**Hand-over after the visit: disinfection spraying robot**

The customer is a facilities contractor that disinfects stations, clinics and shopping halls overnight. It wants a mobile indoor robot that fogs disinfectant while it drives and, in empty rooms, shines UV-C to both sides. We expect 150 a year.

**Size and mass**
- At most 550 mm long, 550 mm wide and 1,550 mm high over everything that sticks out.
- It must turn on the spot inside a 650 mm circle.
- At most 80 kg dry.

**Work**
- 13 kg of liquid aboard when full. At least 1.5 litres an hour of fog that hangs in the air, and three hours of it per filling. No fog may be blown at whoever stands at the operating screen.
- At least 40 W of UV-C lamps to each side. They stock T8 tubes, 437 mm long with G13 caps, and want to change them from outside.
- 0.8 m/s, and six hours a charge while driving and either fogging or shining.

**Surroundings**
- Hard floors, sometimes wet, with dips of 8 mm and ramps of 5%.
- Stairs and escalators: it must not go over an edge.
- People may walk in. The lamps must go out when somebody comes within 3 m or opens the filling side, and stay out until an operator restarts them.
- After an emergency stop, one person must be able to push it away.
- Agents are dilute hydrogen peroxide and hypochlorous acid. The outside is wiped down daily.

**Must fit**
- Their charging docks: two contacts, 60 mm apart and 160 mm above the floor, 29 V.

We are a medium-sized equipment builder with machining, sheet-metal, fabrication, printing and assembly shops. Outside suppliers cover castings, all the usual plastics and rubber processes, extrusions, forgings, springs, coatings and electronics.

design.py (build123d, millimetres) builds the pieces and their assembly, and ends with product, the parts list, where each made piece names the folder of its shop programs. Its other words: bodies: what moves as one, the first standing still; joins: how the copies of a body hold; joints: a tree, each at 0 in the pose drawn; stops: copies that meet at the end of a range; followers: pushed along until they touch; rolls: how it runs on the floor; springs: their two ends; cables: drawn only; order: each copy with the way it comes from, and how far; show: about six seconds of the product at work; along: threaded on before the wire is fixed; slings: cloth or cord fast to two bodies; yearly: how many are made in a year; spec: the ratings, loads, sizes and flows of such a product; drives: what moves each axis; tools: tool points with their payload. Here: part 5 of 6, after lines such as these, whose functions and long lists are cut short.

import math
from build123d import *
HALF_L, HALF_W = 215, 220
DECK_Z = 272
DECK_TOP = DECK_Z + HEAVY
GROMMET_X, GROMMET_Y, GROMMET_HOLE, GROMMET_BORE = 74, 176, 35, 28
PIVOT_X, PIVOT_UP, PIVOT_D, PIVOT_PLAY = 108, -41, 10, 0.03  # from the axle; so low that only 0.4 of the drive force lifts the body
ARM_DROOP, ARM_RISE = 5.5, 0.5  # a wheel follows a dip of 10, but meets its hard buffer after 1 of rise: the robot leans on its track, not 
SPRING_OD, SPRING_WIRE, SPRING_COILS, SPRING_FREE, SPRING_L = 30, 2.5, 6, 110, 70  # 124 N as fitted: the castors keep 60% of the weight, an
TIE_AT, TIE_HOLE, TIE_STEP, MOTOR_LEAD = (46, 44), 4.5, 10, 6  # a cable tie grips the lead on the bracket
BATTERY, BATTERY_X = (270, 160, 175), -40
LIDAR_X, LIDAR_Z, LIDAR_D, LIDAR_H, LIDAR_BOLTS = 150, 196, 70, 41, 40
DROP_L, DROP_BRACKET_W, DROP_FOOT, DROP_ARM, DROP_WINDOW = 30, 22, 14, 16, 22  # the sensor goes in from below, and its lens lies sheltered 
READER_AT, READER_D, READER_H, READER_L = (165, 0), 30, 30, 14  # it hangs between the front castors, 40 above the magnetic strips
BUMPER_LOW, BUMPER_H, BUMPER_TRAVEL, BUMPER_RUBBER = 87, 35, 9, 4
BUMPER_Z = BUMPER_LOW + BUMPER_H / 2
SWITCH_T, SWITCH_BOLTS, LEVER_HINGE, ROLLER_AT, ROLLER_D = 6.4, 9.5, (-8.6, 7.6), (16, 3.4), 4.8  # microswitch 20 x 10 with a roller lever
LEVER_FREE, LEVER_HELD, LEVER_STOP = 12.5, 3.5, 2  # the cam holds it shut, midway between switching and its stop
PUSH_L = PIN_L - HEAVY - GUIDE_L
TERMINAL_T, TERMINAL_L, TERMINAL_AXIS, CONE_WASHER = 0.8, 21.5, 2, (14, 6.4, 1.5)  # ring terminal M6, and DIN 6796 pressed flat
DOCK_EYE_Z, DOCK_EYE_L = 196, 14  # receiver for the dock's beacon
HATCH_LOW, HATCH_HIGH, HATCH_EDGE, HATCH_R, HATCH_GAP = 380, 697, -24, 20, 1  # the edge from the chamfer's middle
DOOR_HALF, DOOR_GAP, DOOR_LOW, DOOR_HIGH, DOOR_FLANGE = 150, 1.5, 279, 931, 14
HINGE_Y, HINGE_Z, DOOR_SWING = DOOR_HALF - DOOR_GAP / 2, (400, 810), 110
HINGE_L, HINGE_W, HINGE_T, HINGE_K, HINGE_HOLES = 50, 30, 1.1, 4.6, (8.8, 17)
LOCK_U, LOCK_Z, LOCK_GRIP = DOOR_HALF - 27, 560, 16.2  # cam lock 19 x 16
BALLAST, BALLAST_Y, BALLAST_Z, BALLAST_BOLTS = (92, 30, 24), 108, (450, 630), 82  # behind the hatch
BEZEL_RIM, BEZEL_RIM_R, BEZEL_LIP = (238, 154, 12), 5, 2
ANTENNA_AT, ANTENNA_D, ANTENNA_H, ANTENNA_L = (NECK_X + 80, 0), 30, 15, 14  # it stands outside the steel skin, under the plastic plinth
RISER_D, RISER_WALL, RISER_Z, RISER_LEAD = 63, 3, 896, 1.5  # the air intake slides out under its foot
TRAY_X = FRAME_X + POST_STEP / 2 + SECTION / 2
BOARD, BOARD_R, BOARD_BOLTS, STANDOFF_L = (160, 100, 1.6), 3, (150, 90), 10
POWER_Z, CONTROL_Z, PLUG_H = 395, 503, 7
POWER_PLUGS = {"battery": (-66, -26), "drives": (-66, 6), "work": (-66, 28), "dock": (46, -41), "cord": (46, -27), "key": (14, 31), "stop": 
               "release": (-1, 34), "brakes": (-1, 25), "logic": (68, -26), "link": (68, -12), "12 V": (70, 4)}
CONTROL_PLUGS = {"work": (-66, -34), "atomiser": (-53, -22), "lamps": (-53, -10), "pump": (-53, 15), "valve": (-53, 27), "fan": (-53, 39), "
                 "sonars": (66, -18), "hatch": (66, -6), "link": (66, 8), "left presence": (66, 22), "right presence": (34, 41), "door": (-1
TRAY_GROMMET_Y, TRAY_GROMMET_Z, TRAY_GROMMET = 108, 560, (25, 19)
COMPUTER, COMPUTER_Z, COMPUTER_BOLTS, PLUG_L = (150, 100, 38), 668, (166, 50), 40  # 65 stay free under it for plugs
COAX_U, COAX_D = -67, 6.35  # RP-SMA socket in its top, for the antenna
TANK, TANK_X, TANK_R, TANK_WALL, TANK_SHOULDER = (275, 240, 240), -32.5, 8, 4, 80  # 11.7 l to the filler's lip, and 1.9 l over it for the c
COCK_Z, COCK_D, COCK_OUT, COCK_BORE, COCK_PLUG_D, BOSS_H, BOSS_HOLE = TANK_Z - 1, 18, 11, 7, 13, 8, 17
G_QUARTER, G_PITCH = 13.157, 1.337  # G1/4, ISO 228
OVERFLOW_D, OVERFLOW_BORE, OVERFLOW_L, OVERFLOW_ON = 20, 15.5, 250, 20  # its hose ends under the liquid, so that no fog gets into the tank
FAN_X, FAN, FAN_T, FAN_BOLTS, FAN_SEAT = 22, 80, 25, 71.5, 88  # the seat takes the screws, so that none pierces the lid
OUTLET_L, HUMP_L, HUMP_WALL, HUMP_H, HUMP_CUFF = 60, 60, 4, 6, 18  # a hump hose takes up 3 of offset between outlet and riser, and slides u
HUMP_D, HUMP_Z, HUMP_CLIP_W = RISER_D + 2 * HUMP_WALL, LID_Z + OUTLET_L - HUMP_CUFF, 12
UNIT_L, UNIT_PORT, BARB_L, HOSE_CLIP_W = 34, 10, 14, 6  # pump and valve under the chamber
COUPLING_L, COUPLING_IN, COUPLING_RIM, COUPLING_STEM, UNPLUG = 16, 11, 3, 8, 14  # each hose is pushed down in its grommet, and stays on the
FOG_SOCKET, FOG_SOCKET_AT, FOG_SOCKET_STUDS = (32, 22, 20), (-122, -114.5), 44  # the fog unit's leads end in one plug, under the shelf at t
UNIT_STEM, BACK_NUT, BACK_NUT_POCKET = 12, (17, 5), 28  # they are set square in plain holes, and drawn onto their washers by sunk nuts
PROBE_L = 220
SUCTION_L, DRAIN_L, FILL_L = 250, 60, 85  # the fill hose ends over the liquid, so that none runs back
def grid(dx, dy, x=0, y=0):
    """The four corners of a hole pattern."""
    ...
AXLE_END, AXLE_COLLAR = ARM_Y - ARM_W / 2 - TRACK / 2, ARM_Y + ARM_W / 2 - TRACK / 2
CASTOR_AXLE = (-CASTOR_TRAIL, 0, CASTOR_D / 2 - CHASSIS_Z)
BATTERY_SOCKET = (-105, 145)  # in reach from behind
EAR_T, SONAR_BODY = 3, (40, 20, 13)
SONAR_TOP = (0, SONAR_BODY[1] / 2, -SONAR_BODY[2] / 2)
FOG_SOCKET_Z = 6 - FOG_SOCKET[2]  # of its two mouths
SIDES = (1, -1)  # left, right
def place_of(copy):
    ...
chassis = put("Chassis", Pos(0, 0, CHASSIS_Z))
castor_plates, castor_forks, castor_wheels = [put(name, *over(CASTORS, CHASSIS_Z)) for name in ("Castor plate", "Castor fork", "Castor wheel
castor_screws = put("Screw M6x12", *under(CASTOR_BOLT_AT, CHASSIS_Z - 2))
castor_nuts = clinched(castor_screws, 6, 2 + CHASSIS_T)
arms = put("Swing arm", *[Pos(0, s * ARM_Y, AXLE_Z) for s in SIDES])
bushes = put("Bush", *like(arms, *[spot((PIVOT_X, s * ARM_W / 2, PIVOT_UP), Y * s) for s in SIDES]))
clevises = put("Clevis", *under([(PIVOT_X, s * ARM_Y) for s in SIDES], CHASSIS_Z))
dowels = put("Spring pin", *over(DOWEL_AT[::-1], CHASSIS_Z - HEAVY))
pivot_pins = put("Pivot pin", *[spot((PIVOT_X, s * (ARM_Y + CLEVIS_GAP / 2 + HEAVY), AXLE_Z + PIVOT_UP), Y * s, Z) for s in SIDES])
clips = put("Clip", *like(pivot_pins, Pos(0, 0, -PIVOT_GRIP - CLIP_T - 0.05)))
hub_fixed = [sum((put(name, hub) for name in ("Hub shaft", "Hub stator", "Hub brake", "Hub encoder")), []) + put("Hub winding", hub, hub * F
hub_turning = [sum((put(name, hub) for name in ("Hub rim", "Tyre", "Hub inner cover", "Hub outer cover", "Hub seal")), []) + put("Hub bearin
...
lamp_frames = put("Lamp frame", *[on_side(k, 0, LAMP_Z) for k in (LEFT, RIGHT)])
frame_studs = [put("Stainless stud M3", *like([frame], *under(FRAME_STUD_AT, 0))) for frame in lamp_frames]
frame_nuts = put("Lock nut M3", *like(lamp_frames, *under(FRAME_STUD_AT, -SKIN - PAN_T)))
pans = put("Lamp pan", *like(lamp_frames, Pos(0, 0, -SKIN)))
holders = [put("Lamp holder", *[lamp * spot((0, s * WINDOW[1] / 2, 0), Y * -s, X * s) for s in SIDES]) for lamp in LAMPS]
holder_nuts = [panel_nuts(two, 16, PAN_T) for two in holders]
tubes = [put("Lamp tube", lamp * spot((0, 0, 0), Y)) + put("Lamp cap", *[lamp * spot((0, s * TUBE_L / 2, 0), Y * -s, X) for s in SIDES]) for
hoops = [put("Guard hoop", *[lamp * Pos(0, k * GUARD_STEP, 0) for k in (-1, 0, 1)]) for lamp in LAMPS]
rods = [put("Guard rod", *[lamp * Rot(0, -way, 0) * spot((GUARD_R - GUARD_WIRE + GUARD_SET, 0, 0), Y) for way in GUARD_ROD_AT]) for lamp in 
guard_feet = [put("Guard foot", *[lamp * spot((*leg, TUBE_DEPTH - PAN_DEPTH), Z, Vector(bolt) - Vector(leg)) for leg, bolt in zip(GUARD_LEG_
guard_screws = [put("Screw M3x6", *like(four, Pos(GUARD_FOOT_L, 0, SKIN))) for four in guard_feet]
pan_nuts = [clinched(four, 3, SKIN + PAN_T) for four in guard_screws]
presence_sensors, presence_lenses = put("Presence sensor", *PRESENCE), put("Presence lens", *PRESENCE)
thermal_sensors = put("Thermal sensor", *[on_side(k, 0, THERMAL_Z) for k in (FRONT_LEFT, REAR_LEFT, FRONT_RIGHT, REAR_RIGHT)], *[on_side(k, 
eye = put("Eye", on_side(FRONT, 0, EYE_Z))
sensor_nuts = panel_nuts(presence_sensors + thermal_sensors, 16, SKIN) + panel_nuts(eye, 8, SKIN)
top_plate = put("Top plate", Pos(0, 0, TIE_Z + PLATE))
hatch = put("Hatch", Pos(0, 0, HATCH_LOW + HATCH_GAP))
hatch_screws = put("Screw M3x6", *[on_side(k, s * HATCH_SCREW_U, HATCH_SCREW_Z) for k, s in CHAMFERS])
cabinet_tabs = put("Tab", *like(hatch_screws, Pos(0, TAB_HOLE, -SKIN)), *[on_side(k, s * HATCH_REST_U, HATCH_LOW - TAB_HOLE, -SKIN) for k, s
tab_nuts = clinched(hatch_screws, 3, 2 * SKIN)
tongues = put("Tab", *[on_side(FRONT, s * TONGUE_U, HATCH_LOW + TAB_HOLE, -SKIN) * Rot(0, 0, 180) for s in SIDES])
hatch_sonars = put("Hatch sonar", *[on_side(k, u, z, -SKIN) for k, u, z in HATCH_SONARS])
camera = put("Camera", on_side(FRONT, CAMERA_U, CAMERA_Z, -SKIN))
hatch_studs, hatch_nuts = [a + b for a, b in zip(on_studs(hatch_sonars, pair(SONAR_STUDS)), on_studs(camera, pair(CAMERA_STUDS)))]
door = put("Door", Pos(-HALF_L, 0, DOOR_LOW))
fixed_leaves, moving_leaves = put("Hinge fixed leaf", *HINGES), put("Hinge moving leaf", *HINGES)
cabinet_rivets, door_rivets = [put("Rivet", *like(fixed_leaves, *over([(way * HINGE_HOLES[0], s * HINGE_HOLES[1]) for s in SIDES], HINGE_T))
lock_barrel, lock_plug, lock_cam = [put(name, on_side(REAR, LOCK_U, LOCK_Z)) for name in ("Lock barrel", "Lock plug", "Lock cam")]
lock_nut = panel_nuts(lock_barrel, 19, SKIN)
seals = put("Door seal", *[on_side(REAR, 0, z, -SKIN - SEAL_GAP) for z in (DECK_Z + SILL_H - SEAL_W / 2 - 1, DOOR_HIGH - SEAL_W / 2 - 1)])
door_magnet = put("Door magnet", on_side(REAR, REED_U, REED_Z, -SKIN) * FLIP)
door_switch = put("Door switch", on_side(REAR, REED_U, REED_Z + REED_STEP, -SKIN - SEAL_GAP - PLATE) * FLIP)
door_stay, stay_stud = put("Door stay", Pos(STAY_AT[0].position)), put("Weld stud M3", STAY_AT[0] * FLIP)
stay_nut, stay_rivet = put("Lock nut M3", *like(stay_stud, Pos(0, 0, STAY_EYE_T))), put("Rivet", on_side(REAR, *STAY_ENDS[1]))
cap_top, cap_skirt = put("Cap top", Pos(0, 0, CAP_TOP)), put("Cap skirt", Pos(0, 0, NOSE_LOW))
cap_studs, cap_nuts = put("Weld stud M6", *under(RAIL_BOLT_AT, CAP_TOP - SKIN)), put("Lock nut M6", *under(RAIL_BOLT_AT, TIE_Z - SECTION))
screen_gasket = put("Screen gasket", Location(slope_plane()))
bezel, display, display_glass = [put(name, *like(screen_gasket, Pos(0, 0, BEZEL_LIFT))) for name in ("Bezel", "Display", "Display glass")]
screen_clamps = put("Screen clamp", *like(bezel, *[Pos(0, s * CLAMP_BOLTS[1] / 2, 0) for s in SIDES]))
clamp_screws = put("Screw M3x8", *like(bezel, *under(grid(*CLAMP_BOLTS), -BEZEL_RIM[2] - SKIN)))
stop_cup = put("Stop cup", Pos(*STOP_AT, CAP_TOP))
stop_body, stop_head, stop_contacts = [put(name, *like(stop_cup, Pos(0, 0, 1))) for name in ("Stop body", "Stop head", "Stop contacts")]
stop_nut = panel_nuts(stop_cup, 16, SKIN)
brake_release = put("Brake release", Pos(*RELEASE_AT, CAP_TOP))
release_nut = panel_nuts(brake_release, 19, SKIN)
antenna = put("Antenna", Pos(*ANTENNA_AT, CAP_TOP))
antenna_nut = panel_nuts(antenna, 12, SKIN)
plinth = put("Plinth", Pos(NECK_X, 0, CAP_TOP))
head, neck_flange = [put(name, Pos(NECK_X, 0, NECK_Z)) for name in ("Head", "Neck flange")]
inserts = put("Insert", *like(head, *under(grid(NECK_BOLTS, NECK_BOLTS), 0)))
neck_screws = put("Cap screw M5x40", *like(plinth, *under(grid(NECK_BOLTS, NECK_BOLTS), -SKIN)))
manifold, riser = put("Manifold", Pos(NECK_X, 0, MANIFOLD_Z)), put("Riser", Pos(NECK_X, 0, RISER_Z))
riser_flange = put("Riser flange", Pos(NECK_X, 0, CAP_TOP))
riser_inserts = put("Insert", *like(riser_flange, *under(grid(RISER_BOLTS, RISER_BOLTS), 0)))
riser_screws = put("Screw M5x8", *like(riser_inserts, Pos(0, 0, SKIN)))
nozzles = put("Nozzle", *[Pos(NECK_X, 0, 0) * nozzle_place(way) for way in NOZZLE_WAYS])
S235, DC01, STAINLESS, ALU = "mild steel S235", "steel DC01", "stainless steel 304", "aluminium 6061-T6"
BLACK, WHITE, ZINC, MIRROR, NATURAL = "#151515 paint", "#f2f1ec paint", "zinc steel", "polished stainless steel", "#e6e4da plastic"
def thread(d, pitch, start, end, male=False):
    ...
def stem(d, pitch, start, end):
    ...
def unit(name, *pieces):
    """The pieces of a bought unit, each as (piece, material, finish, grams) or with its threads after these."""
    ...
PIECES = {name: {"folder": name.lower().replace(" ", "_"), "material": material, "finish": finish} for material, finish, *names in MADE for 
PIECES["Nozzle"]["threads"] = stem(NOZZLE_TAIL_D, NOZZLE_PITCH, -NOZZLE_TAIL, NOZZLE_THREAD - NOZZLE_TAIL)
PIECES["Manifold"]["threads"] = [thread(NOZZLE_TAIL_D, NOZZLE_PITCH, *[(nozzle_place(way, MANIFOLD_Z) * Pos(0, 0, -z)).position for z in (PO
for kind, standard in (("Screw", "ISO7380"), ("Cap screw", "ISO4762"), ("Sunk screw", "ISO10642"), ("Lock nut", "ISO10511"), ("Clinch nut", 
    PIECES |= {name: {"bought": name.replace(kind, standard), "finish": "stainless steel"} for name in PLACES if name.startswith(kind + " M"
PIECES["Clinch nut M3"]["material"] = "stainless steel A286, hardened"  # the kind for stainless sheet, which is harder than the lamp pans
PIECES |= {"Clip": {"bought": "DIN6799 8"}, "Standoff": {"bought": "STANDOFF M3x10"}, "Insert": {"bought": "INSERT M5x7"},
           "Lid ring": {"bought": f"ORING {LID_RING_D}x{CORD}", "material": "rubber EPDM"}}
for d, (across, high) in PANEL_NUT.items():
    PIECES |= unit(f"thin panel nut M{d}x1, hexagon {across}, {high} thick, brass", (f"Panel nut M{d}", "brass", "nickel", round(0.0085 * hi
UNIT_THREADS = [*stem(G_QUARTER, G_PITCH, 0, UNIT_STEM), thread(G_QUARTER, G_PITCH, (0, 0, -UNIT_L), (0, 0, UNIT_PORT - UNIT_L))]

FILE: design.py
for bought in (
    unit("hub servo motor 6.5 inch, 24 V 150 W, 5.5 N m, with 4096-line encoder, Hall sensors, thermistor and spring-applied brake",
         ("Hub shaft", "steel", "steel", 120), ("Hub stator", "electrical steel", "dark grey steel", 1000), ("Hub winding", "copper", "copper", 130), ("Hub brake", "steel", "blackened steel", 160),
         ("Hub encoder", "FR4", "green", 15), ("Hub rim", "steel", "blackened steel", 750), ("Tyre", "rubber", "black rubber", 480), ("Hub inner cover", "aluminium", BLACK, 145),
         ("Hub outer cover", "aluminium", BLACK, 125), ("Hub seal", "rubber NBR", "black rubber", 3), ("Hub bearing", "steel", "steel", 30)),
    unit("swivel castor, top plate 60 x 60, 50 x 20 rubber, 40 kg", ("Castor plate", ZINC, BLACK, 86), ("Castor fork", ZINC, BLACK, 93), ("Castor wheel", "rubber", "black rubber", 33)),
    unit("flanged plain bush 10 x 12 x 10, flange 18, plastic", ("Bush", "filled pa6 with solid lubricant", "dark grey plastic", 0.7)),
    unit("polyurethane bump stop 15 x 10, 90 Shore A, with a stud M4 x 10", ("Buffer stud", ZINC, ZINC, 2.4, stem(4, 0.7, 0, 10)), ("Buffer", "polyurethane rubber", "black rubber", 1.5)),
    unit("spring pin 4 x 8, ISO 8752", ("Spring pin", "spring steel", "blackened steel", 0.5)),
    unit("microswitch 19.8 x 10.2 x 6.4 with roller lever, changeover, 5 A, solder tags", ("Switch case", "pbt", "black plastic", 1.6), ("Switch lever", "stainless steel 301", "stainless steel", 0.25)),
    unit("EPDM fender profile 35 x 4, cut to length", ("Bumper rubber", "rubber EPDM", "black rubber", 68)),
    unit("time-of-flight drop sensor M12, 10 to 1200 mm, beam of 18 degrees, 100 Hz, 5 V, with a solid-state contact that is shut while the floor is 50 to 140 mm away", ("Drop sensor", "pbt", "black plastic", 12, stem(12, 1, 0, -DROP_L))),
    unit("magnetic strip reader M12, 10 to 60 mm, 5 V, with a solid-state contact that opens over a strip and stays open until its supply is cut", ("Strip reader", "ABS", "black plastic", 35, stem(12, 1, 0, -READER_L))),
    unit("infrared receiver for a dock's beacon, M12, 5 V, RS-485", ("Dock receiver", "pbt", "black plastic", 6, stem(12, 1, 0, -DOCK_EYE_L))),
    unit("2D lidar 360 degrees, 12 m, 5 V 2 W, USB", ("Lidar", "ABS", "black plastic", 190, [thread(3, 0.5, (x, y, 0), (x, y, 6)) for x, y in grid(LIDAR_BOLTS, LIDAR_BOLTS)])),
    unit("two-channel servo driver 24 V, 15 A rated and 30 A peak a channel, with brake outputs, a feed to release them, quick-stop limit inputs for each direction, a 5 V output and CAN", ("Wheel driver", "aluminium", "black aluminium", 420)),
    unit("LiFePO4 battery 25.6 V 50 Ah with protection board and thermistor, 50 A, charge gauge on RS-485", ("Battery", "ABS", "#1b1b1d plastic", 11500)),
    unit("rubber grommet for a 35 mm hole, 35 x 28, 3 mm panel", ("Deck grommet", "rubber", "black rubber", 6)),
    unit("rubber grommet for a 25 mm hole, 25 x 19, 2 mm panel", ("Tray grommet", "rubber", "black rubber", 3)),
    unit("EPDM grommet for a 25 mm hole, 25 x 20, 4 mm panel", ("Pipe grommet", "rubber EPDM", "black rubber", 3)),
    unit("EPDM grommet for a 14 mm hole, 14 x 9, 4 mm panel", ("Hose grommet", "rubber EPDM", "black rubber", 1.5)),
    unit("ultrasonic ranging module 40 kHz, two transducers of 16, 5 V, RS-485", ("Base sonar", "ABS", "black plastic", 16), ("Sonar can", "aluminium", "aluminium", 0.5)),
    unit("ultrasonic ranging module 58 kHz, two transducers of 11, 5 V, RS-485", ("Hatch sonar", "ABS", "black plastic", 15)),
    unit("weld stud M3 x 8, ISO 13918 PT, steel 4.8, copper plated", ("Weld stud M3", S235, "copper plated steel", 0.4, stem(3, 0.5, 2, 8))),
    unit("weld stud M6 x 30, ISO 13918 PT, steel 4.8, copper plated", ("Weld stud M6", S235, "copper plated steel", 6, stem(6, 1, 2, 30))),
    unit("weld stud M3 x 8, ISO 13918 PT, stainless A2", ("Stainless stud M3", STAINLESS, "stainless steel", 0.4, stem(3, 0.5, 2, 8))),
    unit("loudspeaker 50 mm, 8 ohm 3 W, square frame", ("Speaker", "steel", "black plastic", 70)),
    unit("GX16 panel socket, 4 pins, two a pole for 10 A, with black screw cap", ("Charge socket", "zinc", "black plastic", 22, stem(16, 1, 0, -14))),
    unit("key switch 19 mm, off-on-start, sprung back from start, 2 poles, 2 A", ("Key switch", "zinc", "chrome", 35, stem(19, 1, 0, -26))),
    unit("key switch 19 mm, sprung back, changeover, 3 A, IP65", ("Brake release", "zinc", "chrome", 35, stem(19, 1, 0, -26))),
    unit("crimp ring terminal M6, blue, 1.5-2.5 mm2", ("Ring terminal", "copper, tinned", "tin", 1.2)),
    unit("conical spring washer M6, DIN 6796, 6.4 x 14 x 1.5", ("Spring washer", "stainless spring steel 301", "stainless steel", 1.4)),
    unit("shoulder screw 8 x 12, M6, ISO 7379, stainless A2", ("Shoulder screw", STAINLESS, "stainless steel", 12, stem(6, 1, 0, -11))),
    unit("sealed 8-pole receptacle with a flange, 13 A, IP67", ("Fog socket", "pa6", "grey plastic", 20)),
    unit(f"capacitive level probe {PROBE_L} mm, PP sheath, 5 V", ("Level probe", "PP", "white plastic", 25)),
    unit("push-in plug 40 mm, EPDM", ("Filler plug", "rubber EPDM", "blue rubber", 25)),
    unit("tank breather with a PTFE membrane, PP, stem 9", ("Breather", "PP", "white plastic", 2)),
    unit("spin-weld boss G1/4, polyethylene", ("Tank boss", "HDPE", NATURAL, 2, [thread(G_QUARTER, G_PITCH, (0, 0, BOSS_H), (0, 0, -TANK_WALL))])),
    unit("quarter-turn angle cock, PP, G1/4 with sealing tape, barb 9", ("Drain cock", "PP", "grey plastic", 6, stem(G_QUARTER, G_PITCH, -COCK_D / 2, -COCK_OUT - 10)), ("Cock lever", "PP", "red plastic", 3)),
    unit("silicone hose 9 x 13, 280 long", ("Cock hose", "silicone", "white rubber", 22)),
    unit("spring hose clip 13, stainless", ("Cock clip", "stainless spring steel 301", "stainless steel", 1.5)),
    unit("back nut G1/4, PP, hexagon 17, 5 thick", ("Back nut", "PP", "grey plastic", 0.5, [thread(G_QUARTER, G_PITCH, (0, 0, 0), (0, 0, BACK_NUT[1]))])),
    unit("ultrasonic atomiser, six discs 1.7 MHz, 24 V 110 W, 2 l/h, with dry-run cut-out", ("Atomiser", "stainless steel 316", "stainless steel", 620, stem(16, 1, -6, -18))),
    unit("EPDM sealing washer 16 x 30 x 2", ("Atomiser gasket", "rubber EPDM", "black rubber", 1.2)),
    unit("EPDM sealing washer G1/4, 13.2 x 19 x 2", ("Sealing washer", "rubber EPDM", "black rubber", 0.4)),
    unit("spring hose clip 9, stainless", ("Hose clip", "stainless spring steel 301", "stainless steel", 1)),
    unit("spring hose clip 20, stainless", ("Overflow clip", "stainless spring steel 301", "stainless steel", 2.3)),
    unit(f"silicone hose 15.5 x 20, {OVERFLOW_L} long", ("Overflow hose", "silicone", "white rubber", 39)),
    unit(f"silicone hump hose {RISER_D} x {HUMP_D}, {HUMP_L} long", ("Hump hose", "silicone", "blue rubber", 66)),
    unit(f"spring hose clip {HUMP_D}, stainless", ("Hump clip", "stainless spring steel 301", "stainless steel", 15)),
    unit("quick coupling socket, PP and EPDM, bore 4, G1/4 with sealing tape", ("Hose socket", "PP", "white plastic", 5, stem(G_QUARTER, G_PITCH, 0, COUPLING_STEM))),
    unit("quick coupling plug, PP, bore 4, barb 6", ("Hose plug", "PP", "white plastic", 1)),
    unit("quick coupling socket, PP and EPDM, bore 10, to weld on a pipe of 16", ("Overflow socket", "PP", "white plastic", 8)),
    unit("quick coupling plug, PP, bore 10, barb 16", ("Overflow plug", "PP", "white plastic", 4)),
    unit("nylon tie 2.5 wide, drawn tight and cut off", ("Cable tie", "pa6", "black plastic", 0.2)),
    unit("lanyard of 2 mm cord with two eyes, 1.5 kN", ("Door stay", "polyester cord", "black rubber", 2)),
    unit("diaphragm pump 24 V 4 W, 0.5 l/min, PP and EPDM, G1/4 bulkhead outlet", ("Pump", "PP", "black plastic", 110, UNIT_THREADS)),
    unit("solenoid valve 24 V 3 W, normally open, PP and EPDM, G1/4 bulkhead inlet", ("Drain valve", "PP", "white plastic", 85, UNIT_THREADS)),
    unit(f"silicone hose 6 x 9, {SUCTION_L} long", ("Suction hose", "silicone", "white rubber", 12)),
    unit(f"silicone hose 6 x 9, {DRAIN_L} long", ("Drain hose", "silicone", "white rubber", 5)),
    unit(f"silicone hose 6 x 9, {FILL_L} long", ("Fill hose", "silicone", "white rubber", 4)),
    unit("axial fan 80 x 80 x 25 with brushless motor, 24 V 2.4 W, 64 m3/h, potted to IP68", ("Fan frame", "pbt, glass-filled", "black plastic", 43.5), ("Fan rotor", "pbt, glass-filled, on a steel ring magnet", "dark grey plastic", 30)),
    unit("fanless box computer 12 V 20 W, Wi-Fi with an RP-SMA socket for an external antenna, USB, CAN, HDMI and audio", ("Computer", "aluminium", "black aluminium", 750)),
    unit("screw-mount antenna 2.4 and 5 GHz, 2 dBi, 30 x 15, M12, IP67 with its own gasket, 0.5 m of RG174 with an RP-SMA plug", ("Antenna", "ABS", "black plastic", 25, stem(12, 1, 0, -ANTENNA_L))),
    unit("electronic ballast 24 V DC for one T8 lamp of 25 W", ("Ballast", "aluminium", "aluminium", 70)),
    unit("G13 lamp holder, panel mounting M16", ("Lamp holder", "PBT", "#d8d8d2 plastic", 16, stem(16, 1, 0, -9))),
    unit("UV-C lamp T8 25 W, 437 long, G13", ("Lamp tube", "glass", "clear", 62), ("Lamp cap", "aluminium", "aluminium", 5)),
    unit("wide-angle presence sensor, passive infrared, 160 degrees, 8 m, M16, 5 V, with a relay contact that is shut while nobody is seen", ("Presence sensor", "ABS", "black plastic", 8, stem(16, 1, 0, -18)), ("Presence lens", "HDPE", "grey plastic", 0.2)),
    unit("thermal-array presence sensor, 32 x 24 pixels, 110 x 75 degrees, M16, 5 V 0.2 W, with a relay contact that is shut while nobody is seen", ("Thermal sensor", "ABS", "black plastic", 10, stem(16, 1, 0, -18))),
    unit("miniature USB camera M8, 5 V", ("Eye", "aluminium", "black aluminium", 5, stem(8, 1, 0, -16))),
    unit("depth camera, field 87 x 58 degrees, USB, 5 V 2 W", ("Camera", "aluminium", "#101014 plastic", 75)),
    unit("butt hinge 50 x 30 x 1.1, steel, 2 screws a leaf, 6 kg a pair", ("Hinge fixed leaf", ZINC, ZINC, 10), ("Hinge moving leaf", ZINC, ZINC, 7.3)),
    unit("blind rivet 3.2 x 6, dome, aluminium, grip 1.5 to 3.5", ("Rivet", "aluminium", "aluminium", 0.3)),
    unit("cam lock 19 x 16 with a screwed cam of 35", ("Lock barrel", "zinc", "chrome", 17.6, stem(19, 1, 0, -16)), ("Lock plug", "zinc", ZINC, 13), ("Lock cam", ZINC, ZINC, 10)),
    unit("self-adhesive reed contact 28 x 12 x 7, 0.5 A, wide gap for steel doors", ("Door switch", "ABS", "white plastic", 4)),
    unit("self-adhesive magnet for a reed contact, 28 x 12 x 7", ("Door magnet", "ABS", "white plastic", 6)),
    unit("9 inch touch display 12 V 5 W, HDMI and USB", ("Display", "steel and glass", "#0c0c0e plastic", 430), ("Display glass", "glass", "#5b86b4 plastic", 60)),
    unit("yellow guard cup for a 16 mm stop button", ("Stop cup", "PC", "#e8a812 plastic", 7)),
    unit("emergency stop button 16 mm, 30 mm head, twist release, 2 NC", ("Stop body", "pa6", "black plastic", 5, stem(16, 1, -9.5, -0.5)), ("Stop head", "pa6", "red plastic", 6), ("Stop contacts", "pa6", "grey plastic", 5)),
):
    PIECES |= bought
PIECES["Rivet"]["set"] = True

HANDS = ("left", "right")
CORNERS = ("front right", "front left", "rear right", "rear left")


def halves(names):
    return names[: len(names) // 2], names[len(names) // 2:]


def at(copy, x=0, y=0, z=0):
    """A point of a copy, in the robot's frame."""
    return [round(v, 3) for v in (place_of(copy) * Pos(x, y, z)).position]


def axis_of(copy, way=1):
    return [round(way * v, 6) + 0 for v in Plane(place_of(copy)).z_dir]


def joint(name, kind, on, point, axis, **more):
    return {"name": name, "type": kind, "on": on, "moves": name, "at": point, "axis": axis, **more}


def joined(names, others, how):
    return [[name, other, how] for name in names for other in others]


BODIES = {"body": chassis, "bumper": bumper_bar + bumper_rubber + bumper_pins + bumper_washers + bumper_screws, "fan": fan_rotor, "stop button": stop_head, "lock": lock_plug + lock_cam, "cock": cock_lever,
          "door": door + moving_leaves + door_rivets + lock_barrel + lock_nut + door_magnet + stay_rivet}
JOINTS, STOPS, SPRINGS = [], [], []
for n, hand in enumerate(HANDS):
    arm, wheel, switch = f"{hand} arm", f"{hand} wheel", f"{hand} switch"
    BODIES |= {arm: [arms[n], axle_caps[n], *halves(bushes)[n], *halves(axle_screws)[n], *hub_fixed[n]], wheel: hub_turning[n], switch: [levers[n]]}
    JOINTS += [joint(arm, "hinge", "body", at(arms[n], PIVOT_X, 0, PIVOT_UP), [0, 1, 0], range=[-ARM_DROOP, ARM_RISE]),
               joint(wheel, "hinge", arm, at(hub_fixed[n][0]), [0, 1, 0]),
               joint(switch, "hinge", "body", at(levers[n], *LEVER_HINGE, SWITCH_T / 2), [0, 0, -1], range=[LEVER_HELD - LEVER_FREE, LEVER_HELD - LEVER_STOP])]
    STOPS += [{"joint": arm, "at": ARM_RISE, "between": [arms[n], buffers[n]]}, {"joint": arm, "at": -ARM_DROOP, "between": [arms[n], buffers[n + 2]]}]
    SPRINGS += [{"copy": wheel_springs[n], "from": [arm, at(wheel_springs[n])], "to": ["body", at(wheel_springs[n], z=SPRING_L)]},
                {"copy": bumper_springs[n], "from": ["body", at(bumper_springs[n])], "to": ["bumper", at(bumper_springs[n], z=PUSH_L)]}]
for corner, fork, wheel in zip(CORNERS, castor_forks, castor_wheels):
    BODIES |= {f"{corner} swivel": [fork], f"{corner} castor": [wheel]}
    JOINTS += [joint(f"{corner} swivel", "hinge", "body", at(fork), [0, 0, 1]), joint(f"{corner} castor", "hinge", f"{corner} swivel", at(wheel, *CASTOR_AXLE), [0, 1, 0])]
JOINTS += [joint("bumper", "slide", "body", [HALF_L, 0, BUMPER_Z], [-1, 0, 0], range=[0, BUMPER_TRAVEL]),  # it also rocks on its pins
           joint("fan", "hinge", "body", at(fan_rotor[0]), [0, 0, 1]),
           joint("stop button", "slide", "body", at(stop_head[0], z=27), [0, 0, -1], range=[0, 4], holds_by=stop_body + stop_head),
           joint("door", "hinge", "body", at(fixed_leaves[0], z=HINGE_K / 2), [0, 0, -1], range=[0, DOOR_SWING], after={"lock": 90}, holds_by="hand"),
           joint("lock", "hinge", "door", at(lock_plug[0]), [-1, 0, 0], range=[0, 90], holds_by=lock_barrel + lock_plug),
           joint("cock", "hinge", "body", at(cock[0]), [0, 0, -1], range=[0, 90], after={"lock": 90, "door": 90}, holds_by=cock + cock_lever)]
STOPS += [{"joint": "bumper", "at": 0, "between": [bumper_pins[0], guides[0]]}, {"joint": "bumper", "at": BUMPER_TRAVEL, "between": bumper_bar + front_cover},
          {"joint": "door", "at": 0, "between": door + seals[:1]}]

JOINS = [
    # Spot welds for lugs and tabs, stud welds, and TIG ground flush round the cap
    *joined(front_cover, front_lugs + head_lugs + slot_lugs + base_studs, "weld"), *joined(rear_lugs + rear_studs + speaker_studs, rear_cover, "weld"), *joined(deck_lugs, deck, "weld"),
    *joined(cabinet_tabs, cabinet, "weld"), *joined(tongues + hatch_studs, hatch, "weld"), *joined(cap_skirt + cap_studs, cap_top, "weld"),
    *joined(stay_stud, top_plate, "weld"), *joined(shelf_studs, shelf, "weld"), *[join for n in (0, 1) for join in joined(frame_studs[n], [lamp_frames[n]], "weld")],
    # MIG for clevises, drop brackets and ladders, TIG for the sleeves, resistance welds for the guards
    *joined(clevises + drop_brackets, chassis, "weld"), *[join for n in (0, 1) for join in joined(rails[n], posts[n], "weld")], *[[sleeve, tube, "weld"] for sleeve, tube in sleeves[0] + sleeves[1]],
    *[join for four, three in zip(rods, hoops) for join in joined(four, three, "weld")], *[[foot, hoop, "weld"] for four, three in zip(guard_feet, hoops) for foot, hoop in zip(four, 2 * three[::2])],
    # Hot-air welds with rod, tight all round, and a spin weld for the tank's boss
    *joined(chamber_floor + chamber_flange, chamber_wall, "weld"), *joined(standpipe, chamber_floor + hose_sockets[2:], "weld"), *joined(duct + outlet + fan_seat, lid, "weld"),
    *joined(baffle, duct, "weld"), *joined(riser, manifold + riser_flange, "weld"), *joined(neck_flange, head, "weld"), *joined(downpipe, drip_tray, "weld"), *joined(tank_boss, tank, "weld"),
    *joined(castor_nuts, chassis, "press"), *joined(deck_nuts, deck, "press"), *joined(stop_nuts[:2], battery_stop, "press"), *joined(stop_nuts[2:] + driver_nuts, bulkhead, "press"),
    *joined(standoffs + unit_nuts, tray, "press"), *joined(tie_nuts, top_plate, "press"), *joined(tank_stop_nuts, tank_stop, "press"),
    *[join for n in (0, 1) for join in joined([*halves(tower_nuts)[n], strap_nuts[n]], [towers[n]], "press") + joined(pan_nuts[2 * n] + pan_nuts[2 * n + 1], [pans[n]], "press")],
    *[[nut, lug, "press"] for nut, lug in zip(front_lug_nuts + rear_lug_nuts + deck_lug_nuts + tab_nuts, front_lugs + slot_lugs + head_lugs + rear_lugs + deck_lugs[2:] + cabinet_tabs)],
    *joined(inserts, neck_flange, "press"), *joined(riser_inserts, riser_flange, "press"), *joined(floor_inserts, chamber_floor, "press"), *joined(lid_inserts, chamber_flange, "press"),
    # Bushes and spring pins are sold oversize for their bores, and grommets undersize for what they grip; all are drawn as fitted
    *[join for n in (0, 1) for join in joined(halves(bushes)[n], [arms[n]], "press")], *joined(dowels, chassis, "press"),
    [level_probe[0], hose_grommets[2], "press"], [breather[0], hose_grommets[3], "press"], *joined(filler_plug, tank, "press"), *joined(cock_hose, cock, "press"), *joined(cock_clip, cock_hose, "clamp"),
    *[[hose, stub, "press"] for hose, stub in zip(hoses + fill_hose, hose_plugs + pump)], *[[clip, hose, "clamp"] for clip, hose in zip(hose_clips + fill_clip, hoses + fill_hose)],
    *[[plug, socket, "snap"] for plug, socket in zip(hose_plugs, hose_sockets)],
    *joined(hump_hose, outlet, "press"), *joined(hump_clips, hump_hose, "clamp"),  # on the riser the hump hose slides until its upper clip is done up
    *[[tie, tower, "tie"] for tie, tower in zip(lead_ties, towers)],
    *joined(floor_pads, chassis, "glue"), *joined(top_pad, battery_strap, "glue"), [end_pads[0], bulkhead[0], "glue"], [end_pads[1], battery_stop[0], "glue"], *joined(display, bezel, "glue"),
    *joined(bumper_rubber, bumper_bar, "glue"), [seals[0], deck[0], "glue"], *joined(seals[1:] + door_switch, top_plate, "glue"), *joined(door_magnet, door, "glue"),
    *joined(band_pads, tank_strap, "glue"), *joined(bar_pad, tank_bar, "glue"), *joined(stop_pad, tank_stop, "glue"), *joined(intake_seal, intake, "glue"),
]


def come(names, way, travel, **more):
    """One step of assembly."""
    return [{"put": list(names), "from": list(way), "travel": travel, **more}]


def fit(names, travel=20, way=1):
    """Steps for copies that each come along their own axis."""
    ways = {}
    for name in names:
        ways.setdefault(tuple(axis_of(name, way)), []).append(name)
    return [step for axis, alike in ways.items() for step in come(alike, axis, travel)]


def reach(names, *path):
    """Steps for copies with a bent way in, given for the left side."""
    sides = [(s, [name for name in names if at(name)[1] * s > 0]) for s in SIDES]
    return [{"put": some, "path": [[x, s * y, z] for x, y, z in path]} for s, some in sides if some]


def aside(name, first, steps, way, travel, **more):
    """A group that is built on its first copies and then goes in as one."""
    return [{"group": name, "steps": [{"put": list(first)}, *steps]}, *come(["@" + name], way, travel, **more)]


def on_cover(sonars):
    return [step for sonar in sonars for step in come([sonar, *sonar_cans[2 * base_sonars.index(sonar):][:2]], axis_of(sonar, -1), 30)]


UP, DOWN, AHEAD, BEHIND = (0, 0, 1), (0, 0, -1), (1, 0, 0), (-1, 0, 0)
ORDER = [{"put": chassis}] + fit(dowels) + come(clevises, DOWN, 30) + come(drop_brackets, UP, 20) + fit(castor_nuts)  # each weldment is coated before other parts go on it
ORDER += fit(drop_sensors + strip_reader, 60) + fit(drop_nuts + reader_nut, 40)
for n, hand in enumerate(HANDS):
    ORDER += aside(f"{hand} guide", [guides[n]], fit([bumper_pins[n]], 80, -1) + fit([switch_plates[n]]) + fit(halves(plate_washers)[n]) + fit(halves(plate_screws)[n])
                   + come([switches[n], levers[n]], UP, 20) + fit(halves(switch_screws)[n]), UP, 60)
ORDER += fit(guide_screws)
for three in zip(castor_plates, castor_forks, castor_wheels):
    ORDER += come(three, DOWN, 30)
ORDER += fit(castor_screws, 90)
for n, hand in enumerate(HANDS):
    ORDER += come([buffer_studs[n + 2], buffers[n + 2]], UP, 30) + fit([buffer_nuts[n]])
    ORDER += aside(f"{hand} arm", [arms[n]], fit(halves(bushes)[n]), UP, 0, path=[[0, 0, 6], [-45, 0, 0], [0, 0, 60]]) + fit([pivot_pins[n]], 60) + come([clips[n]], DOWN, 30)
    ORDER += come(hub_fixed[n] + hub_turning[n], DOWN, 200) + come([axle_caps[n]], DOWN, 60) + fit(halves(axle_screws)[n], 40) + come([wheel_springs[n]], UP, 30)
    ORDER += aside(f"{hand} spring bracket", [towers[n]], fit([*halves(tower_nuts)[n], strap_nuts[n]]) + come([seats[n]], DOWN, 20) + fit([seat_screws[n]]) + come([buffer_studs[n], buffers[n]], DOWN, 20), UP, 120)
ORDER += fit(tower_screws) + [{"put": lead_ties, "in_place": "tied"}]
ORDER += aside("bulkhead", bulkhead, fit(stop_nuts[2:] + driver_nuts) + come(lidar, UP, 20) + fit(lidar_screws) + fit(driver, 100) + fit(driver_screws) + fit(end_pads[:1]), UP, 150)
ORDER += fit(stop_screws[2:] + floor_pads) + come(battery, BEHIND, 320) + aside("battery stop", battery_stop, fit(stop_nuts[:2] + end_pads[1:]), BEHIND, 60) + fit(stop_screws[:2])
ORDER += aside("battery strap", battery_strap, come(top_pad, DOWN, 100), UP, 100) + fit(strap_screws, 100)
ORDER += come(pillars, UP, 30) + fit(pillar_screws, 30)
ORDER += aside("deck", deck, come(deck_lugs, DOWN, 20) + fit(deck_nuts + deck_lug_nuts)
               + aside("tank stop", tank_stop, fit(tank_stop_nuts + stop_pad), UP, 20) + fit(tank_stop_screws), UP, 60) + fit(deck_screws, 30) + fit(seals[:1])

ORDER += aside("front cover", front_cover, fit(front_lugs + head_lugs + slot_lugs, 30, -1) + fit(base_studs) + fit(front_lug_nuts) + come(slot_floor, BEHIND, 320) + fit(slot_screws, 10)
               + on_cover(base_sonars[:-1]) + fit(base_nuts), AHEAD, 450) + fit(front_screws + front_top_screws)
ORDER += aside("rear cover", rear_cover, fit(rear_lugs, 30, -1) + fit(rear_studs + speaker_studs) + fit(rear_lug_nuts) + fit(speaker, 30, -1) + on_cover(base_sonars[-1:])
               + aside("contacts", contact_block, fit(contacts, 40) + fit(collar_nuts, 30), BEHIND, 40) + fit(block_screws) + fit(terminals) + fit(contact_washers) + fit(spring_washers)
               + fit(charge_socket + key_switch + dock_receiver, 40) + fit(speaker_nuts + rear_stud_nuts + contact_nuts + rear_nuts, 40), BEHIND, 60) + fit(rear_screws + rear_top_screws)
ORDER += fit(bumper_springs, 40) + come(bumper_bar, AHEAD, 100) + fit(bumper_washers) + fit(bumper_screws) + come(bumper_rubber, AHEAD, 100)
ORDER += aside("drip tray", drip_tray, come(downpipe, DOWN, 20), UP, 250)
ORDER += aside("tank", tank, fit(tank_boss + pipe_grommet + hose_grommets + filler_plug, 30) + fit(level_probe + breather, 240) + come(cock + cock_lever, BEHIND, 30)
               + aside("cock hose", cock_hose, come(cock_clip, (0, 1, 0), 20), BEHIND, 0, path=[[0, -20, 0], [0, 0, -40]]), UP, 80)
for name, plug, hose, clip in zip(("suction", "drain", "overflow"), hose_plugs, hoses, hose_clips):
    ORDER += aside(f"{name} hose", [plug], come([hose], DOWN, 30) + come([clip], DOWN, 270), UP, 250)
ORDER += aside("tank strap", tank_strap, come(band_pads, DOWN, 260), UP, 270)
for n, hand in enumerate(HANDS):
    inside = [sleeve for sleeve, tube in sleeves[n]]
    ORDER += aside(f"{hand} ladder", posts[n][:1], come(rails[n], AHEAD, 20) + come(posts[n][1:], AHEAD, 20) + fit(inside, 30), UP, 0, path=[[0, 24 * SIDES[n], 0], [0, 0, 260]])
ORDER += reach(frame_screws + band_screws, (0, 0, 40), (0, 120, 0)) + come(deck_grommets, UP, 40) + aside("tank bar", tank_bar, fit(bar_pad), BEHIND, 50) + fit(bar_screws, 40)
ORDER += aside("shelf", shelf, fit(shelf_studs) + fit(shoulder_screws) + come(fog_socket, DOWN, 20) + fit(shelf_nuts + shoulder_nuts), UP, 380) + fit(shelf_screws, 40)
ORDER += aside("electronics", tray, fit(standoffs, 20, -1) + fit(unit_nuts + tray_grommets) + fit(boards + computer + ballasts) + fit(board_screws + unit_screws), AHEAD, 100)
ORDER += fit(tray_screws, 40)
LAMP_STEPS = []
for n, hand in enumerate(HANDS):
    out, steps = axis_of(pans[n]), []
    for k in (2 * n, 2 * n + 1):
        steps += fit(pan_nuts[k] + holders[k]) + fit(holder_nuts[k]) + come(tubes[k], out, 60, turn={"at": at(tubes[k][0]), "axis": list(UP), "angle": 90})
        steps += aside(f"guard {k + 1}", hoops[k][:1], come(rods[k], UP, 20) + come(hoops[k][1:], out, 80) + fit(guard_feet[k], 20, -1), out, 80) + fit(guard_screws[k], 70)
    LAMP_STEPS += aside(f"{hand} lamps", [pans[n]], steps, axis_of(pans[n], -1), 60) + aside(f"{hand} lamp frame", [lamp_frames[n]], fit(frame_studs[n]), out, 30)
ORDER += aside("cabinet", cabinet, fit(cabinet_tabs, 20, -1) + fit(tab_nuts) + LAMP_STEPS + fit(frame_nuts) + [step for two in zip(presence_sensors, presence_lenses) for step in come(two, axis_of(two[0]), 30)]
               + fit(eye + thermal_sensors, 30) + fit(sensor_nuts, 30), UP, 720)
ORDER += fit(cabinet_screws) + aside("top plate", top_plate, fit(stay_stud) + fit(tie_nuts + seals[1:] + door_switch), UP, 80) + fit(tie_screws)
ORDER += aside("cap", cap_top, come(cap_skirt, DOWN, 200) + fit(cap_studs) + fit(screen_gasket) + fit(bezel, 30) + come(display + display_glass, axis_of(bezel[0], -1), 30) + fit(screen_clamps, 30, -1)
               + fit(clamp_screws) + come(stop_cup, UP, 20) + come(stop_body + stop_head, UP, 40) + fit(brake_release + antenna, 40) + fit(stop_nut + release_nut + antenna_nut, 30) + come(stop_contacts, DOWN, 20) + come(plinth, UP, 20)
               + aside("riser", manifold, come(riser, DOWN, 30) + come(riser_flange, DOWN, 110) + fit(riser_inserts), UP, 110) + fit(riser_screws)
               + aside("head", head, come(neck_flange, DOWN, 40) + fit(inserts), UP, 340) + fit(neck_screws, 50) + fit(nozzles, 140)
               + aside("hump hose", hump_hose, come(hump_clips[:1], DOWN, 20) + come(hump_clips[1:], UP, 20), DOWN, 30), UP, 220)
ORDER += reach(cap_nuts, (0, 0, -20), (0, -60, 0), (0, 0, -20), (-300, 0, 0))
# The fog unit slides in through the door, as it does in service: the hump hose is pushed up the riser, and the three hoses down in their grommets
PARKED = {copy: [0, 0, RISER_Z - HUMP_Z] for copy in hump_hose + hump_clips} | {copy: [0, 0, -UNPLUG] for copy in hose_plugs + hoses + hose_clips}
ORDER += aside("fog unit", chamber_floor, come(chamber_wall, UP, 20) + come(chamber_flange, UP, 20) + come(standpipe, DOWN, 100) + fit(floor_inserts + lid_inserts)
               + come(port_washers, DOWN, 20) + come(pump + valve, DOWN, 40) + come(back_nuts, UP, 200) + come(atomiser_gasket, UP, 200) + come(atomiser, UP, 220) + fit(atomiser_nut)
               + come(hose_sockets, DOWN, 20) + come(fill_hose, UP, 200) + come(fill_clip, UP, 200) + come(lid_ring, UP, 20)
               + aside("lid", lid, come(duct + outlet, DOWN, 70) + come(baffle, DOWN, 70) + come(fan_seat, UP, 20), UP, 120)
               + fit(lid_washers) + fit(lid_screws, 30) + come(fan_frame + fan_rotor, UP, 40) + come(intake, UP, 90) + fit(intake_seal) + fit(fan_screws, 50), BEHIND, 330, aside=PARKED) + fit(floor_screws, 15)
ORDER += [{"put": door_stay, "in_place": "tied"}, {"put": stay_nut, "path": [[10, 0, 0], [0, -30, 0], [0, 0, -30], [-60, 0, 0]]}]
ORDER += aside("hatch", hatch, fit(tongues, 20, -1) + fit(hatch_studs) + fit(hatch_sonars + camera, 20, -1) + fit(hatch_nuts), AHEAD, 0,
               turn={"at": [HALF_L, 0, HATCH_LOW], "axis": [0, 1, 0], "angle": 20}, path=[[0, 0, 20], [120, 0, 0]]) + fit(hatch_screws)
ORDER += aside("door", door, fit(door_magnet) + come(lock_barrel + lock_plug, BEHIND, 40) + fit(lock_nut, 30) + come(lock_cam, AHEAD, 20), BEHIND, 0,
               turn={"at": [LOCK_GRIP - HALF_L, -DOOR_HALF, 0], "axis": list(UP), "angle": 3.5}, path=[[0, 10, 0], [-60, 0, 0]])
ORDER += [step for two in zip(fixed_leaves, moving_leaves) for step in come(two, BEHIND, 20)] + fit(door_rivets + cabinet_rivets + stay_rivet)  # the stay is riveted with the door open


def lead(d, *points, finish="black rubber", first="body"):
    """A cable through these points, the first of them on the body named."""
    points = [Vector(*point) for point in points]
    ways = [(b - a).normalized() for a, b in zip(points, points[1:])]
    ways = [(a + b).normalized() for a, b in zip(ways[:1] + ways, ways + ways[-1:])]
    return {"d": d, "finish": finish, "through": [[first if n == 0 else "body", [round(v, 1) for v in point], [round(v, 3) for v in way]] for n, (point, way) in enumerate(zip(points, ways))]}


def plug(board, name, out=28):
    """The last two points of a cable that ends on a board."""
    return [at(boards[board], *(POWER_PLUGS, CONTROL_PLUGS)[board][name], BOARD[2] + PLUG_H + z) for z in (out, 0)]


def port(u, way):
    """The same for a socket in the computer's top (1) or bottom (-1)."""
    return [at(computer[0], u, way * (COMPUTER[1] / 2 + y), 18) for y in (PLUG_L, -3)]


def behind(copy, depth, out=16):
    """The first two points of a cable that starts behind a unit."""
    return [at(copy, z=-depth), at(copy, z=-depth - out)]


def socket_of(ballast, x):
    """The same for a ballast's supply (-25) or lamp (25) socket."""
    return [at(ballast, x, 0, BALLAST[2] + z) for z in (-2, 18)]


def up_lane(s, dx, dy):
    return [(GROMMET_X + dx, s * GROMMET_Y + dy, z) for z in (DECK_Z - 14, DECK_TOP + 14)]


def tray_lane(s, dy, dz):
    return [(TRAY_X + x, s * TRAY_GROMMET_Y + dy, TRAY_GROMMET_Z + dz) for x in (-14, 14)]


POWER, CONTROL, RED, GREY = 0, 1, "red rubber", "grey rubber"
SONAR_BACK = SONAR_BODY[2] - 2
# Supply rails
#   Battery: LiFePO4, 25.6 V, 50 A; XT60 plug, 30 A fuse. Its gauge is on the RS-485 bus, and the robot goes home at 15%.
#   Charge: 29 V, 8 A, 10 A fuse. Contacts and socket each have an ideal diode (0.2 W), so that neither makes the other live; both are sensed, and a cord bars driving.
#   The socket's pins 1 and 2 are plus, 3 and 4 minus.
#   Logic: 25.6 V, 5 A fuse, behind the key relay; it stays on after a stop. Converters make 12 V, 5 A, on the power board, and 5 V, 1 A, on the control board.
#   Drives: 25.6 V, 20 A fuse, behind two stop relays in series. Without it the wheel brakes fall in.
#   Work: 25.6 V, 15 A fuse, behind the same relays; to the control board, where atomiser, lamps and the small loads have fuses of 7.5, 7.5 and 1 A.
#   Release: 25.6 V, 2 A fuse, behind key and stop button. A sprung key switch on the cap feeds both brakes with it, 1 A, for as long as it is held, so that the robot can be pushed.
# Stop and interlock
#   The stop button breaks both sides of the relay that holds itself and feeds the stop relays' coils; the brake release breaks it too. Only the key's start position sets it again.
#   A pulse from the controller shuts a precharge relay for half a second. It closes the second stop relay only if it has seen both open, and then the drives' capacitors charged.
#   The lamps' supply runs through a relay whose coil hangs on the door switch and all presence sensors and thermal arrays in series: a person, a dead sensor or a broken wire puts them out.
#   That coil is fed through a relay that holds itself, so they stay out until the operator starts them again: the controller's pulse comes through a capacitor, and a stuck output holds nothing.
# Loads and inputs
#   Hub motors, with brakes, encoders, Hall sensors and thermistors: one lead each from the wheel driver, 15 A, which hangs on the drives rail and the computer's CAN.
#   The driver ramps at 0.5 m/s2. Lidar, sonars and, for what lies lower than they look, the depth camera slow it to 0.1 m/s near things.
#   It goes faster only while the depth camera sees floor 1.2 m ahead and its map has no stair or escalator within 2 m. Else, and always in reverse, it creeps, and the drop sensors stop it short of an edge.
#   The bumper switches, the strip reader and the front drop sensors lie in series on its forward limit input, the rear drop sensors on its reverse one, on its own 5 V; an open loop stops it at peak torque.
#   Atomiser 4.3 A, four ballasts 4.4 A, pump 0.2 A, drain valve 0.1 A, fan 0.1 A: each on a switch of the control board, from the work rail; those of the fog unit through the socket at the door.
#   Nine sonars, dock receiver and battery gauge: one biased RS-485 bus on the controller's second UART, 38.4 kbit/s, of which ten rounds a second take 17. Level probe: an input of the control board.
#   Computer: 12 V, 3.2 A with all that it feeds and reads: lidar, camera, eye, display, loudspeaker and the control board's USB. A coaxial lead joins it to the antenna on the cap.
# The cables are bundled and tied to frame and tray, and end in plugs; those ties and plugs are left out
FOG_IN, FOG_OUT = [[at(fog_socket[0], s * (FOG_SOCKET[0] / 2 + x), 0, FOG_SOCKET_Z) for x in (-3, 18)] for s in (-1, 1)]
DROP_TAILS = [behind(sensor, DROP_L) for sensor in drop_sensors]
BATTERY_AT = at(battery[0], BATTERY_SOCKET[0], 3 - BATTERY[1] / 2, BATTERY_SOCKET[1])
CABLES = [
    lead(8, BATTERY_AT, (-130, -108, 226), (-40, -125, 228), (36, -160, 228), *up_lane(-1, -5, 5), (100, -170, 335), (165, -130, 362), *plug(POWER, "battery", 40), finish=RED),
    lead(8, (120, -60, 148), (120, -100, 150), (100, -155, 195), *up_lane(-1, 5, -5), (102, -182, 355), (162, -135, 396), *plug(POWER, "drives", 40), finish=RED),
    lead(6, *behind(charge_socket[0], 14, 20), (-148, -152, 160), (-105, -162, 205), (0, -184, 214), (48, -186, 228), *up_lane(-1, -6, -6), (100, -174, 306), (148, -160, 308), (186, -100, 322), (186, 10, 356), *plug(POWER, "cord", 34), finish=RED),
    *[lead(3, *[at(terminal, TERMINAL_L + x, 0, TERMINAL_AXIS) for x in (-4, 15)], (-188, 62, 212 + 2 * s), (-165, 122, 212 + 2 * s), (-60, 146, 222 + 2 * s), (40, 160, 230 + 2 * s), *up_lane(1, 3 * s, 7),
           (106, 182, 312 + 2 * s), (162, 140, 328 + 2 * s), *plug(POWER, "dock"), finish=finish) for terminal, s, finish in zip(terminals, (-1, 1), (RED, "black rubber"))],
    lead(5, *behind(key_switch[0], 26), (-130, -135, 205), (-60, -150, 242), (45, -160, 244), *up_lane(-1, 6, 6), (104, -164, 305), (160, -120, 318), (196, -40, 365), *plug(POWER, "key", 34)),
    lead(4, *behind(brake_release[0], 26, 12), (-102, 172, 918), (-60, 168, 926), (65, 168, 922), (96, 176, 860), (96, 184, 520), (150, 150, 462), (180, 40, 448), *plug(POWER, "release")),
    lead(3, (120, -60, 154), (120, -92, 158), (96, -160, 205), *up_lane(-1, 0, -11), (104, -184, 320), (160, -130, 336), (190, -40, 400), *plug(POWER, "brakes"), finish=RED),
    lead(4, at(stop_contacts[0], 4.4, 6.6, -31), (-112, -172, 918), (-60, -168, 926), (65, -168, 922), (96, -176, 860), (96, -184, 520), (150, -150, 462), (178, -30, 452), *plug(POWER, "stop"), finish="yellow rubber"),
    lead(6, *plug(POWER, "work", 20)[::-1], (180, -66, 446), *plug(CONTROL, "work", 20), finish=RED),
    lead(4, *plug(POWER, "logic")[::-1], (192, 58, 416), *plug(CONTROL, "logic"), finish=RED),
    lead(4, *plug(POWER, "link")[::-1], (192, 84, 446), *plug(CONTROL, "link"), finish=GREY),
    lead(4, *plug(POWER, "12 V")[::-1], (196, 30, 470), (182, -17, 550), (156, -17, 562), *port(-17, -1)),
    lead(3, *plug(CONTROL, "computer", 16)[::-1], (160, 16, 558), *port(17, -1), finish=GREY),
    *[lead(MOTOR_LEAD, at(hub_fixed[n][0], z=AXLE_END + 2), (3, s * 95, 94), (18, s * 92, 114), *[at(lead_ties[n], x, 0, MOTOR_LEAD / 2) for x in (-6, 6)], (85, s * 94, 122), (114, s * 88, 125), (120, s * 60, 124), first=f"{HANDS[n]} arm") for n, s in enumerate(SIDES)],
    lead(4, (120, 60, 148), (120, 100, 150), (98, 152, 195), *up_lane(1, 6, 0), (104, 176, 360), (140, 158, 520), (162, 75, 556), *port(50, -1), finish=GREY),
    lead(4, (LIDAR_X, LIDAR_D / 2, LIDAR_Z + 5), (140, 65, 202), (98, 125, 205), *up_lane(1, 0, -6), (92, 170, 380), (114, 170, 722), (140, 116, 790), *port(50, 1), finish=GREY),
    lead(3, *behind(speaker[0], 30), (-120, 140, 200), (-50, 160, 236), (42, 172, 240), *up_lane(1, -6, 0), (90, 182, 380), (110, 176, 700), (140, 100, 798), (140, 36, 792), *port(17, 1)),
    *[lead(3, *[at(base_sonars[n], 0, SONAR_TOP[1] + up, SONAR_TOP[2]) for up in (-2, 20)], (30, s * 211, 235), (100, s * 206, 254), (130, s * 180, 258), *behind(base_sonars[k], SONAR_BACK)[::-1], finish=GREY)
      for n, k, s in ((0, 2, -1), (1, 4, 1))],
    *[lead(3, *behind(base_sonars[k], SONAR_BACK), (128, s * 122, 264), (134, s * 60, 265), *behind(base_sonars[3], SONAR_BACK)[::-1], finish=GREY) for k, s in ((4, 1), (2, -1))],
    lead(3, *behind(base_sonars[3], SONAR_BACK), (100, 0, 266), (-100, 0, 267), *behind(base_sonars[5], SONAR_BACK)[::-1], finish=GREY),
    lead(3, *behind(base_sonars[5], SONAR_BACK, 12), (-183, 0, 228), *behind(dock_receiver[0], DOCK_EYE_L, 10)[::-1], finish=GREY),
    lead(3, *behind(dock_receiver[0], DOCK_EYE_L, 10), (-186, -60, 203), (-178, -94, 212), (-150, -96, 224), BATTERY_AT, finish=GREY),
    *[lead(3, *DROP_TAILS[a], *way, *[(x, -y, z) for x, y, z in way[::-1]], *DROP_TAILS[b][::-1], finish=GREY)
      for a, b, way in ((0, 1, [(130, 140, 150), (146, 80, 170)]), (2, 3, [(-164, 158, 141), (-174, 134, 143), (-194, 70, 116)]))],
    lead(3, *DROP_TAILS[0], (126, 134, 144), (124, 90, 157), (120, 60, 154), finish=GREY),
    lead(3, *behind(strip_reader[0], READER_L), (162, 40, 140), (142, 78, 158), (126, 84, 162), (120, 60, 154), finish=GREY),
    lead(3, *DROP_TAILS[3], (-138, -156, 136), (-80, -96, 152), (-40, -92, 154), (60, -92, 152), (104, -90, 142), (118, -78, 141), (120, -60, 142), finish=GREY),
    lead(3, *behind(base_sonars[4], SONAR_BACK), (105, 158, 246), *up_lane(1, 0, 0), (100, 168, 350), (158, 135, 470), *plug(CONTROL, "sonars"), finish=GREY),
    lead(3, at(switches[1], 0.8, -9.3, SWITCH_T / 2), (149, -144, 110), (148, -130, 128), (146, -60, 130), (143, 36, 122), (140, 58, 106), at(switches[0], -8, -9.3, SWITCH_T / 2), finish=GREY),
    lead(3, at(switches[0], 0.8, -9.3, SWITCH_T / 2), (150, 56, 110), (149, 58, 132), (142, 76, 141), (126, 80, 143), (120, 60, 143), finish=GREY),
    lead(5, at(atomiser[0], z=-18), (-34, 6, 594), (-70, 16, 580), (-140, -20, 590), (-170, -96, 604), *FOG_IN[::-1]),
    lead(3, at(pump[0], 0, 67, -UNIT_L / 2), (-68, 12, 602), (-140, -26, 598), (-168, -96, 608), *FOG_IN[::-1]),
    lead(3, at(valve[0], 0, 47, -UNIT_L / 2), (-4, -8, 598), (-34, -4, 584), (-140, -30, 584), (-168, -96, 600), *FOG_IN[::-1]),
    lead(3, at(fan_frame[0], 0, -FAN / 2, 2), (10, -62, 832), (-70, -90, 834), (-136, -88, 830), (-152, -84, 790), (-160, -88, 650), (-170, -102, 616), *FOG_IN[::-1]),
    *[lead(d, *FOG_OUT, (-50, -112, 590), (70, -108, 566), *tray_lane(-1, dy, dz), (166, y, z), *plug(CONTROL, name))
      for d, name, dy, dz, y, z in ((5, "atomiser", -3, -3, -102, 530), (3, "pump", 4, -2, -92, 540), (3, "valve", -3, 4, -96, 548), (3, "fan", 3, 4, -90, 556))],
    lead(3, at(level_probe[0], z=16), (12, 72, 574), (60, 96, 566), *tray_lane(1, 0, 0), (168, 94, 525), *plug(CONTROL, "level"), finish=GREY),
    lead(3, at(door_switch[0], z=7), (-182, -92, 918), (-100, -112, 906), (90, -114, 898), (140, -110, 800), (176, -92, 660), (180, -50, 570), *plug(CONTROL, "door"), finish=GREY),
    *[lead(3, *behind(presence_sensors[2 * n + 1], 18), (-120, s * 143, 782), (50, s * 142, 782), (90, s * 160, 782), *behind(presence_sensors[2 * n], 18)[::-1], finish=GREY) for n, s in enumerate(SIDES)],

    *[lead(3, *behind(presence_sensors[2 * n], 18), (156, s * 124, 730), (184, s * 96, 600), *plug(CONTROL, f"{HANDS[n]} presence"), finish=GREY) for n, s in enumerate(SIDES)],
    *[lead(3, *behind(thermal, 18, 12), *behind(presence, 18, 12)[::-1], finish=GREY) for thermal, presence in zip(thermal_sensors, presence_sensors)],
    *[lead(3, *behind(thermal_sensors[4 + n], 18, 12), (122, s * 164, 776), *behind(presence_sensors[2 * n], 18)[::-1], finish=GREY) for n, s in enumerate(SIDES)],
    *[lead(3, *behind(hatch_sonars[n], SONAR_BACK), (186, s * 70, 595), (190, s * 18, 540), at(hatch_sonars[2], z=-SONAR_BACK), finish=GREY) for n, s in ((0, -1), (1, 1))],
    lead(3, *behind(hatch_sonars[1], SONAR_BACK), (178, 112, 560), *plug(CONTROL, "hatch"), finish=GREY),
    lead(4, *behind(camera[0], 23, 12), (176, -32, 700), (170, -46, 768), (150, -50, 778), *port(-50, 1)),
    lead(3, *behind(eye[0], 16, 12), (200, -25, 420), (196, -44, 530), (158, -50, 560), *port(-50, -1)),
    lead(6, at(display[0], -20, 0, 2 - BEZEL_RIM[2]), at(display[0], -20, -4, -BEZEL_RIM[2] - 20), (138, -18, 820), *port(-17, 1)),
    lead(3, *behind(antenna[0], ANTENNA_L), (28, -10, 916), (96, -54, 896), (134, COAX_U, 830), *port(COAX_U, 1)),
]
for s, (low, high), (front, rear) in zip(SIDES, halves(ballasts), (holders[:2], holders[:1:-1])):
    CABLES += [lead(4, *socket_of(low, -25), (176, s * 85, 452), (194, s * 20, 480), *plug(CONTROL, "lamps")), lead(4, *socket_of(low, -25), (186, s * 116, 515), *socket_of(high, -25)[::-1])]
    for ballast, two, lane in ((low, front, 76), (high, rear, 84)):  # round the tray's edge to the top and bottom of its tube
        (x, y, top), bottom, z = at(two[0], z=-9), at(two[1], z=-9)[2], at(ballast, 25)[2]
        CABLES += [lead(3, *socket_of(ballast, 25), (158, s * 140, z + 14), (125, s * 172, z + 32), (lane, y, z + 90), (lane, y, 895), (50, y, top + 28), (x + 12, y, top + 22), (x, y, top), finish="white rubber"),
                   lead(3, *socket_of(ballast, 25), (158, s * 140, z - 8), (125, s * 172, z - 24), (lane, y, 410), (50, y, bottom - 28), (x + 12, y, bottom - 22), (x, y, bottom), finish="white rubber")]
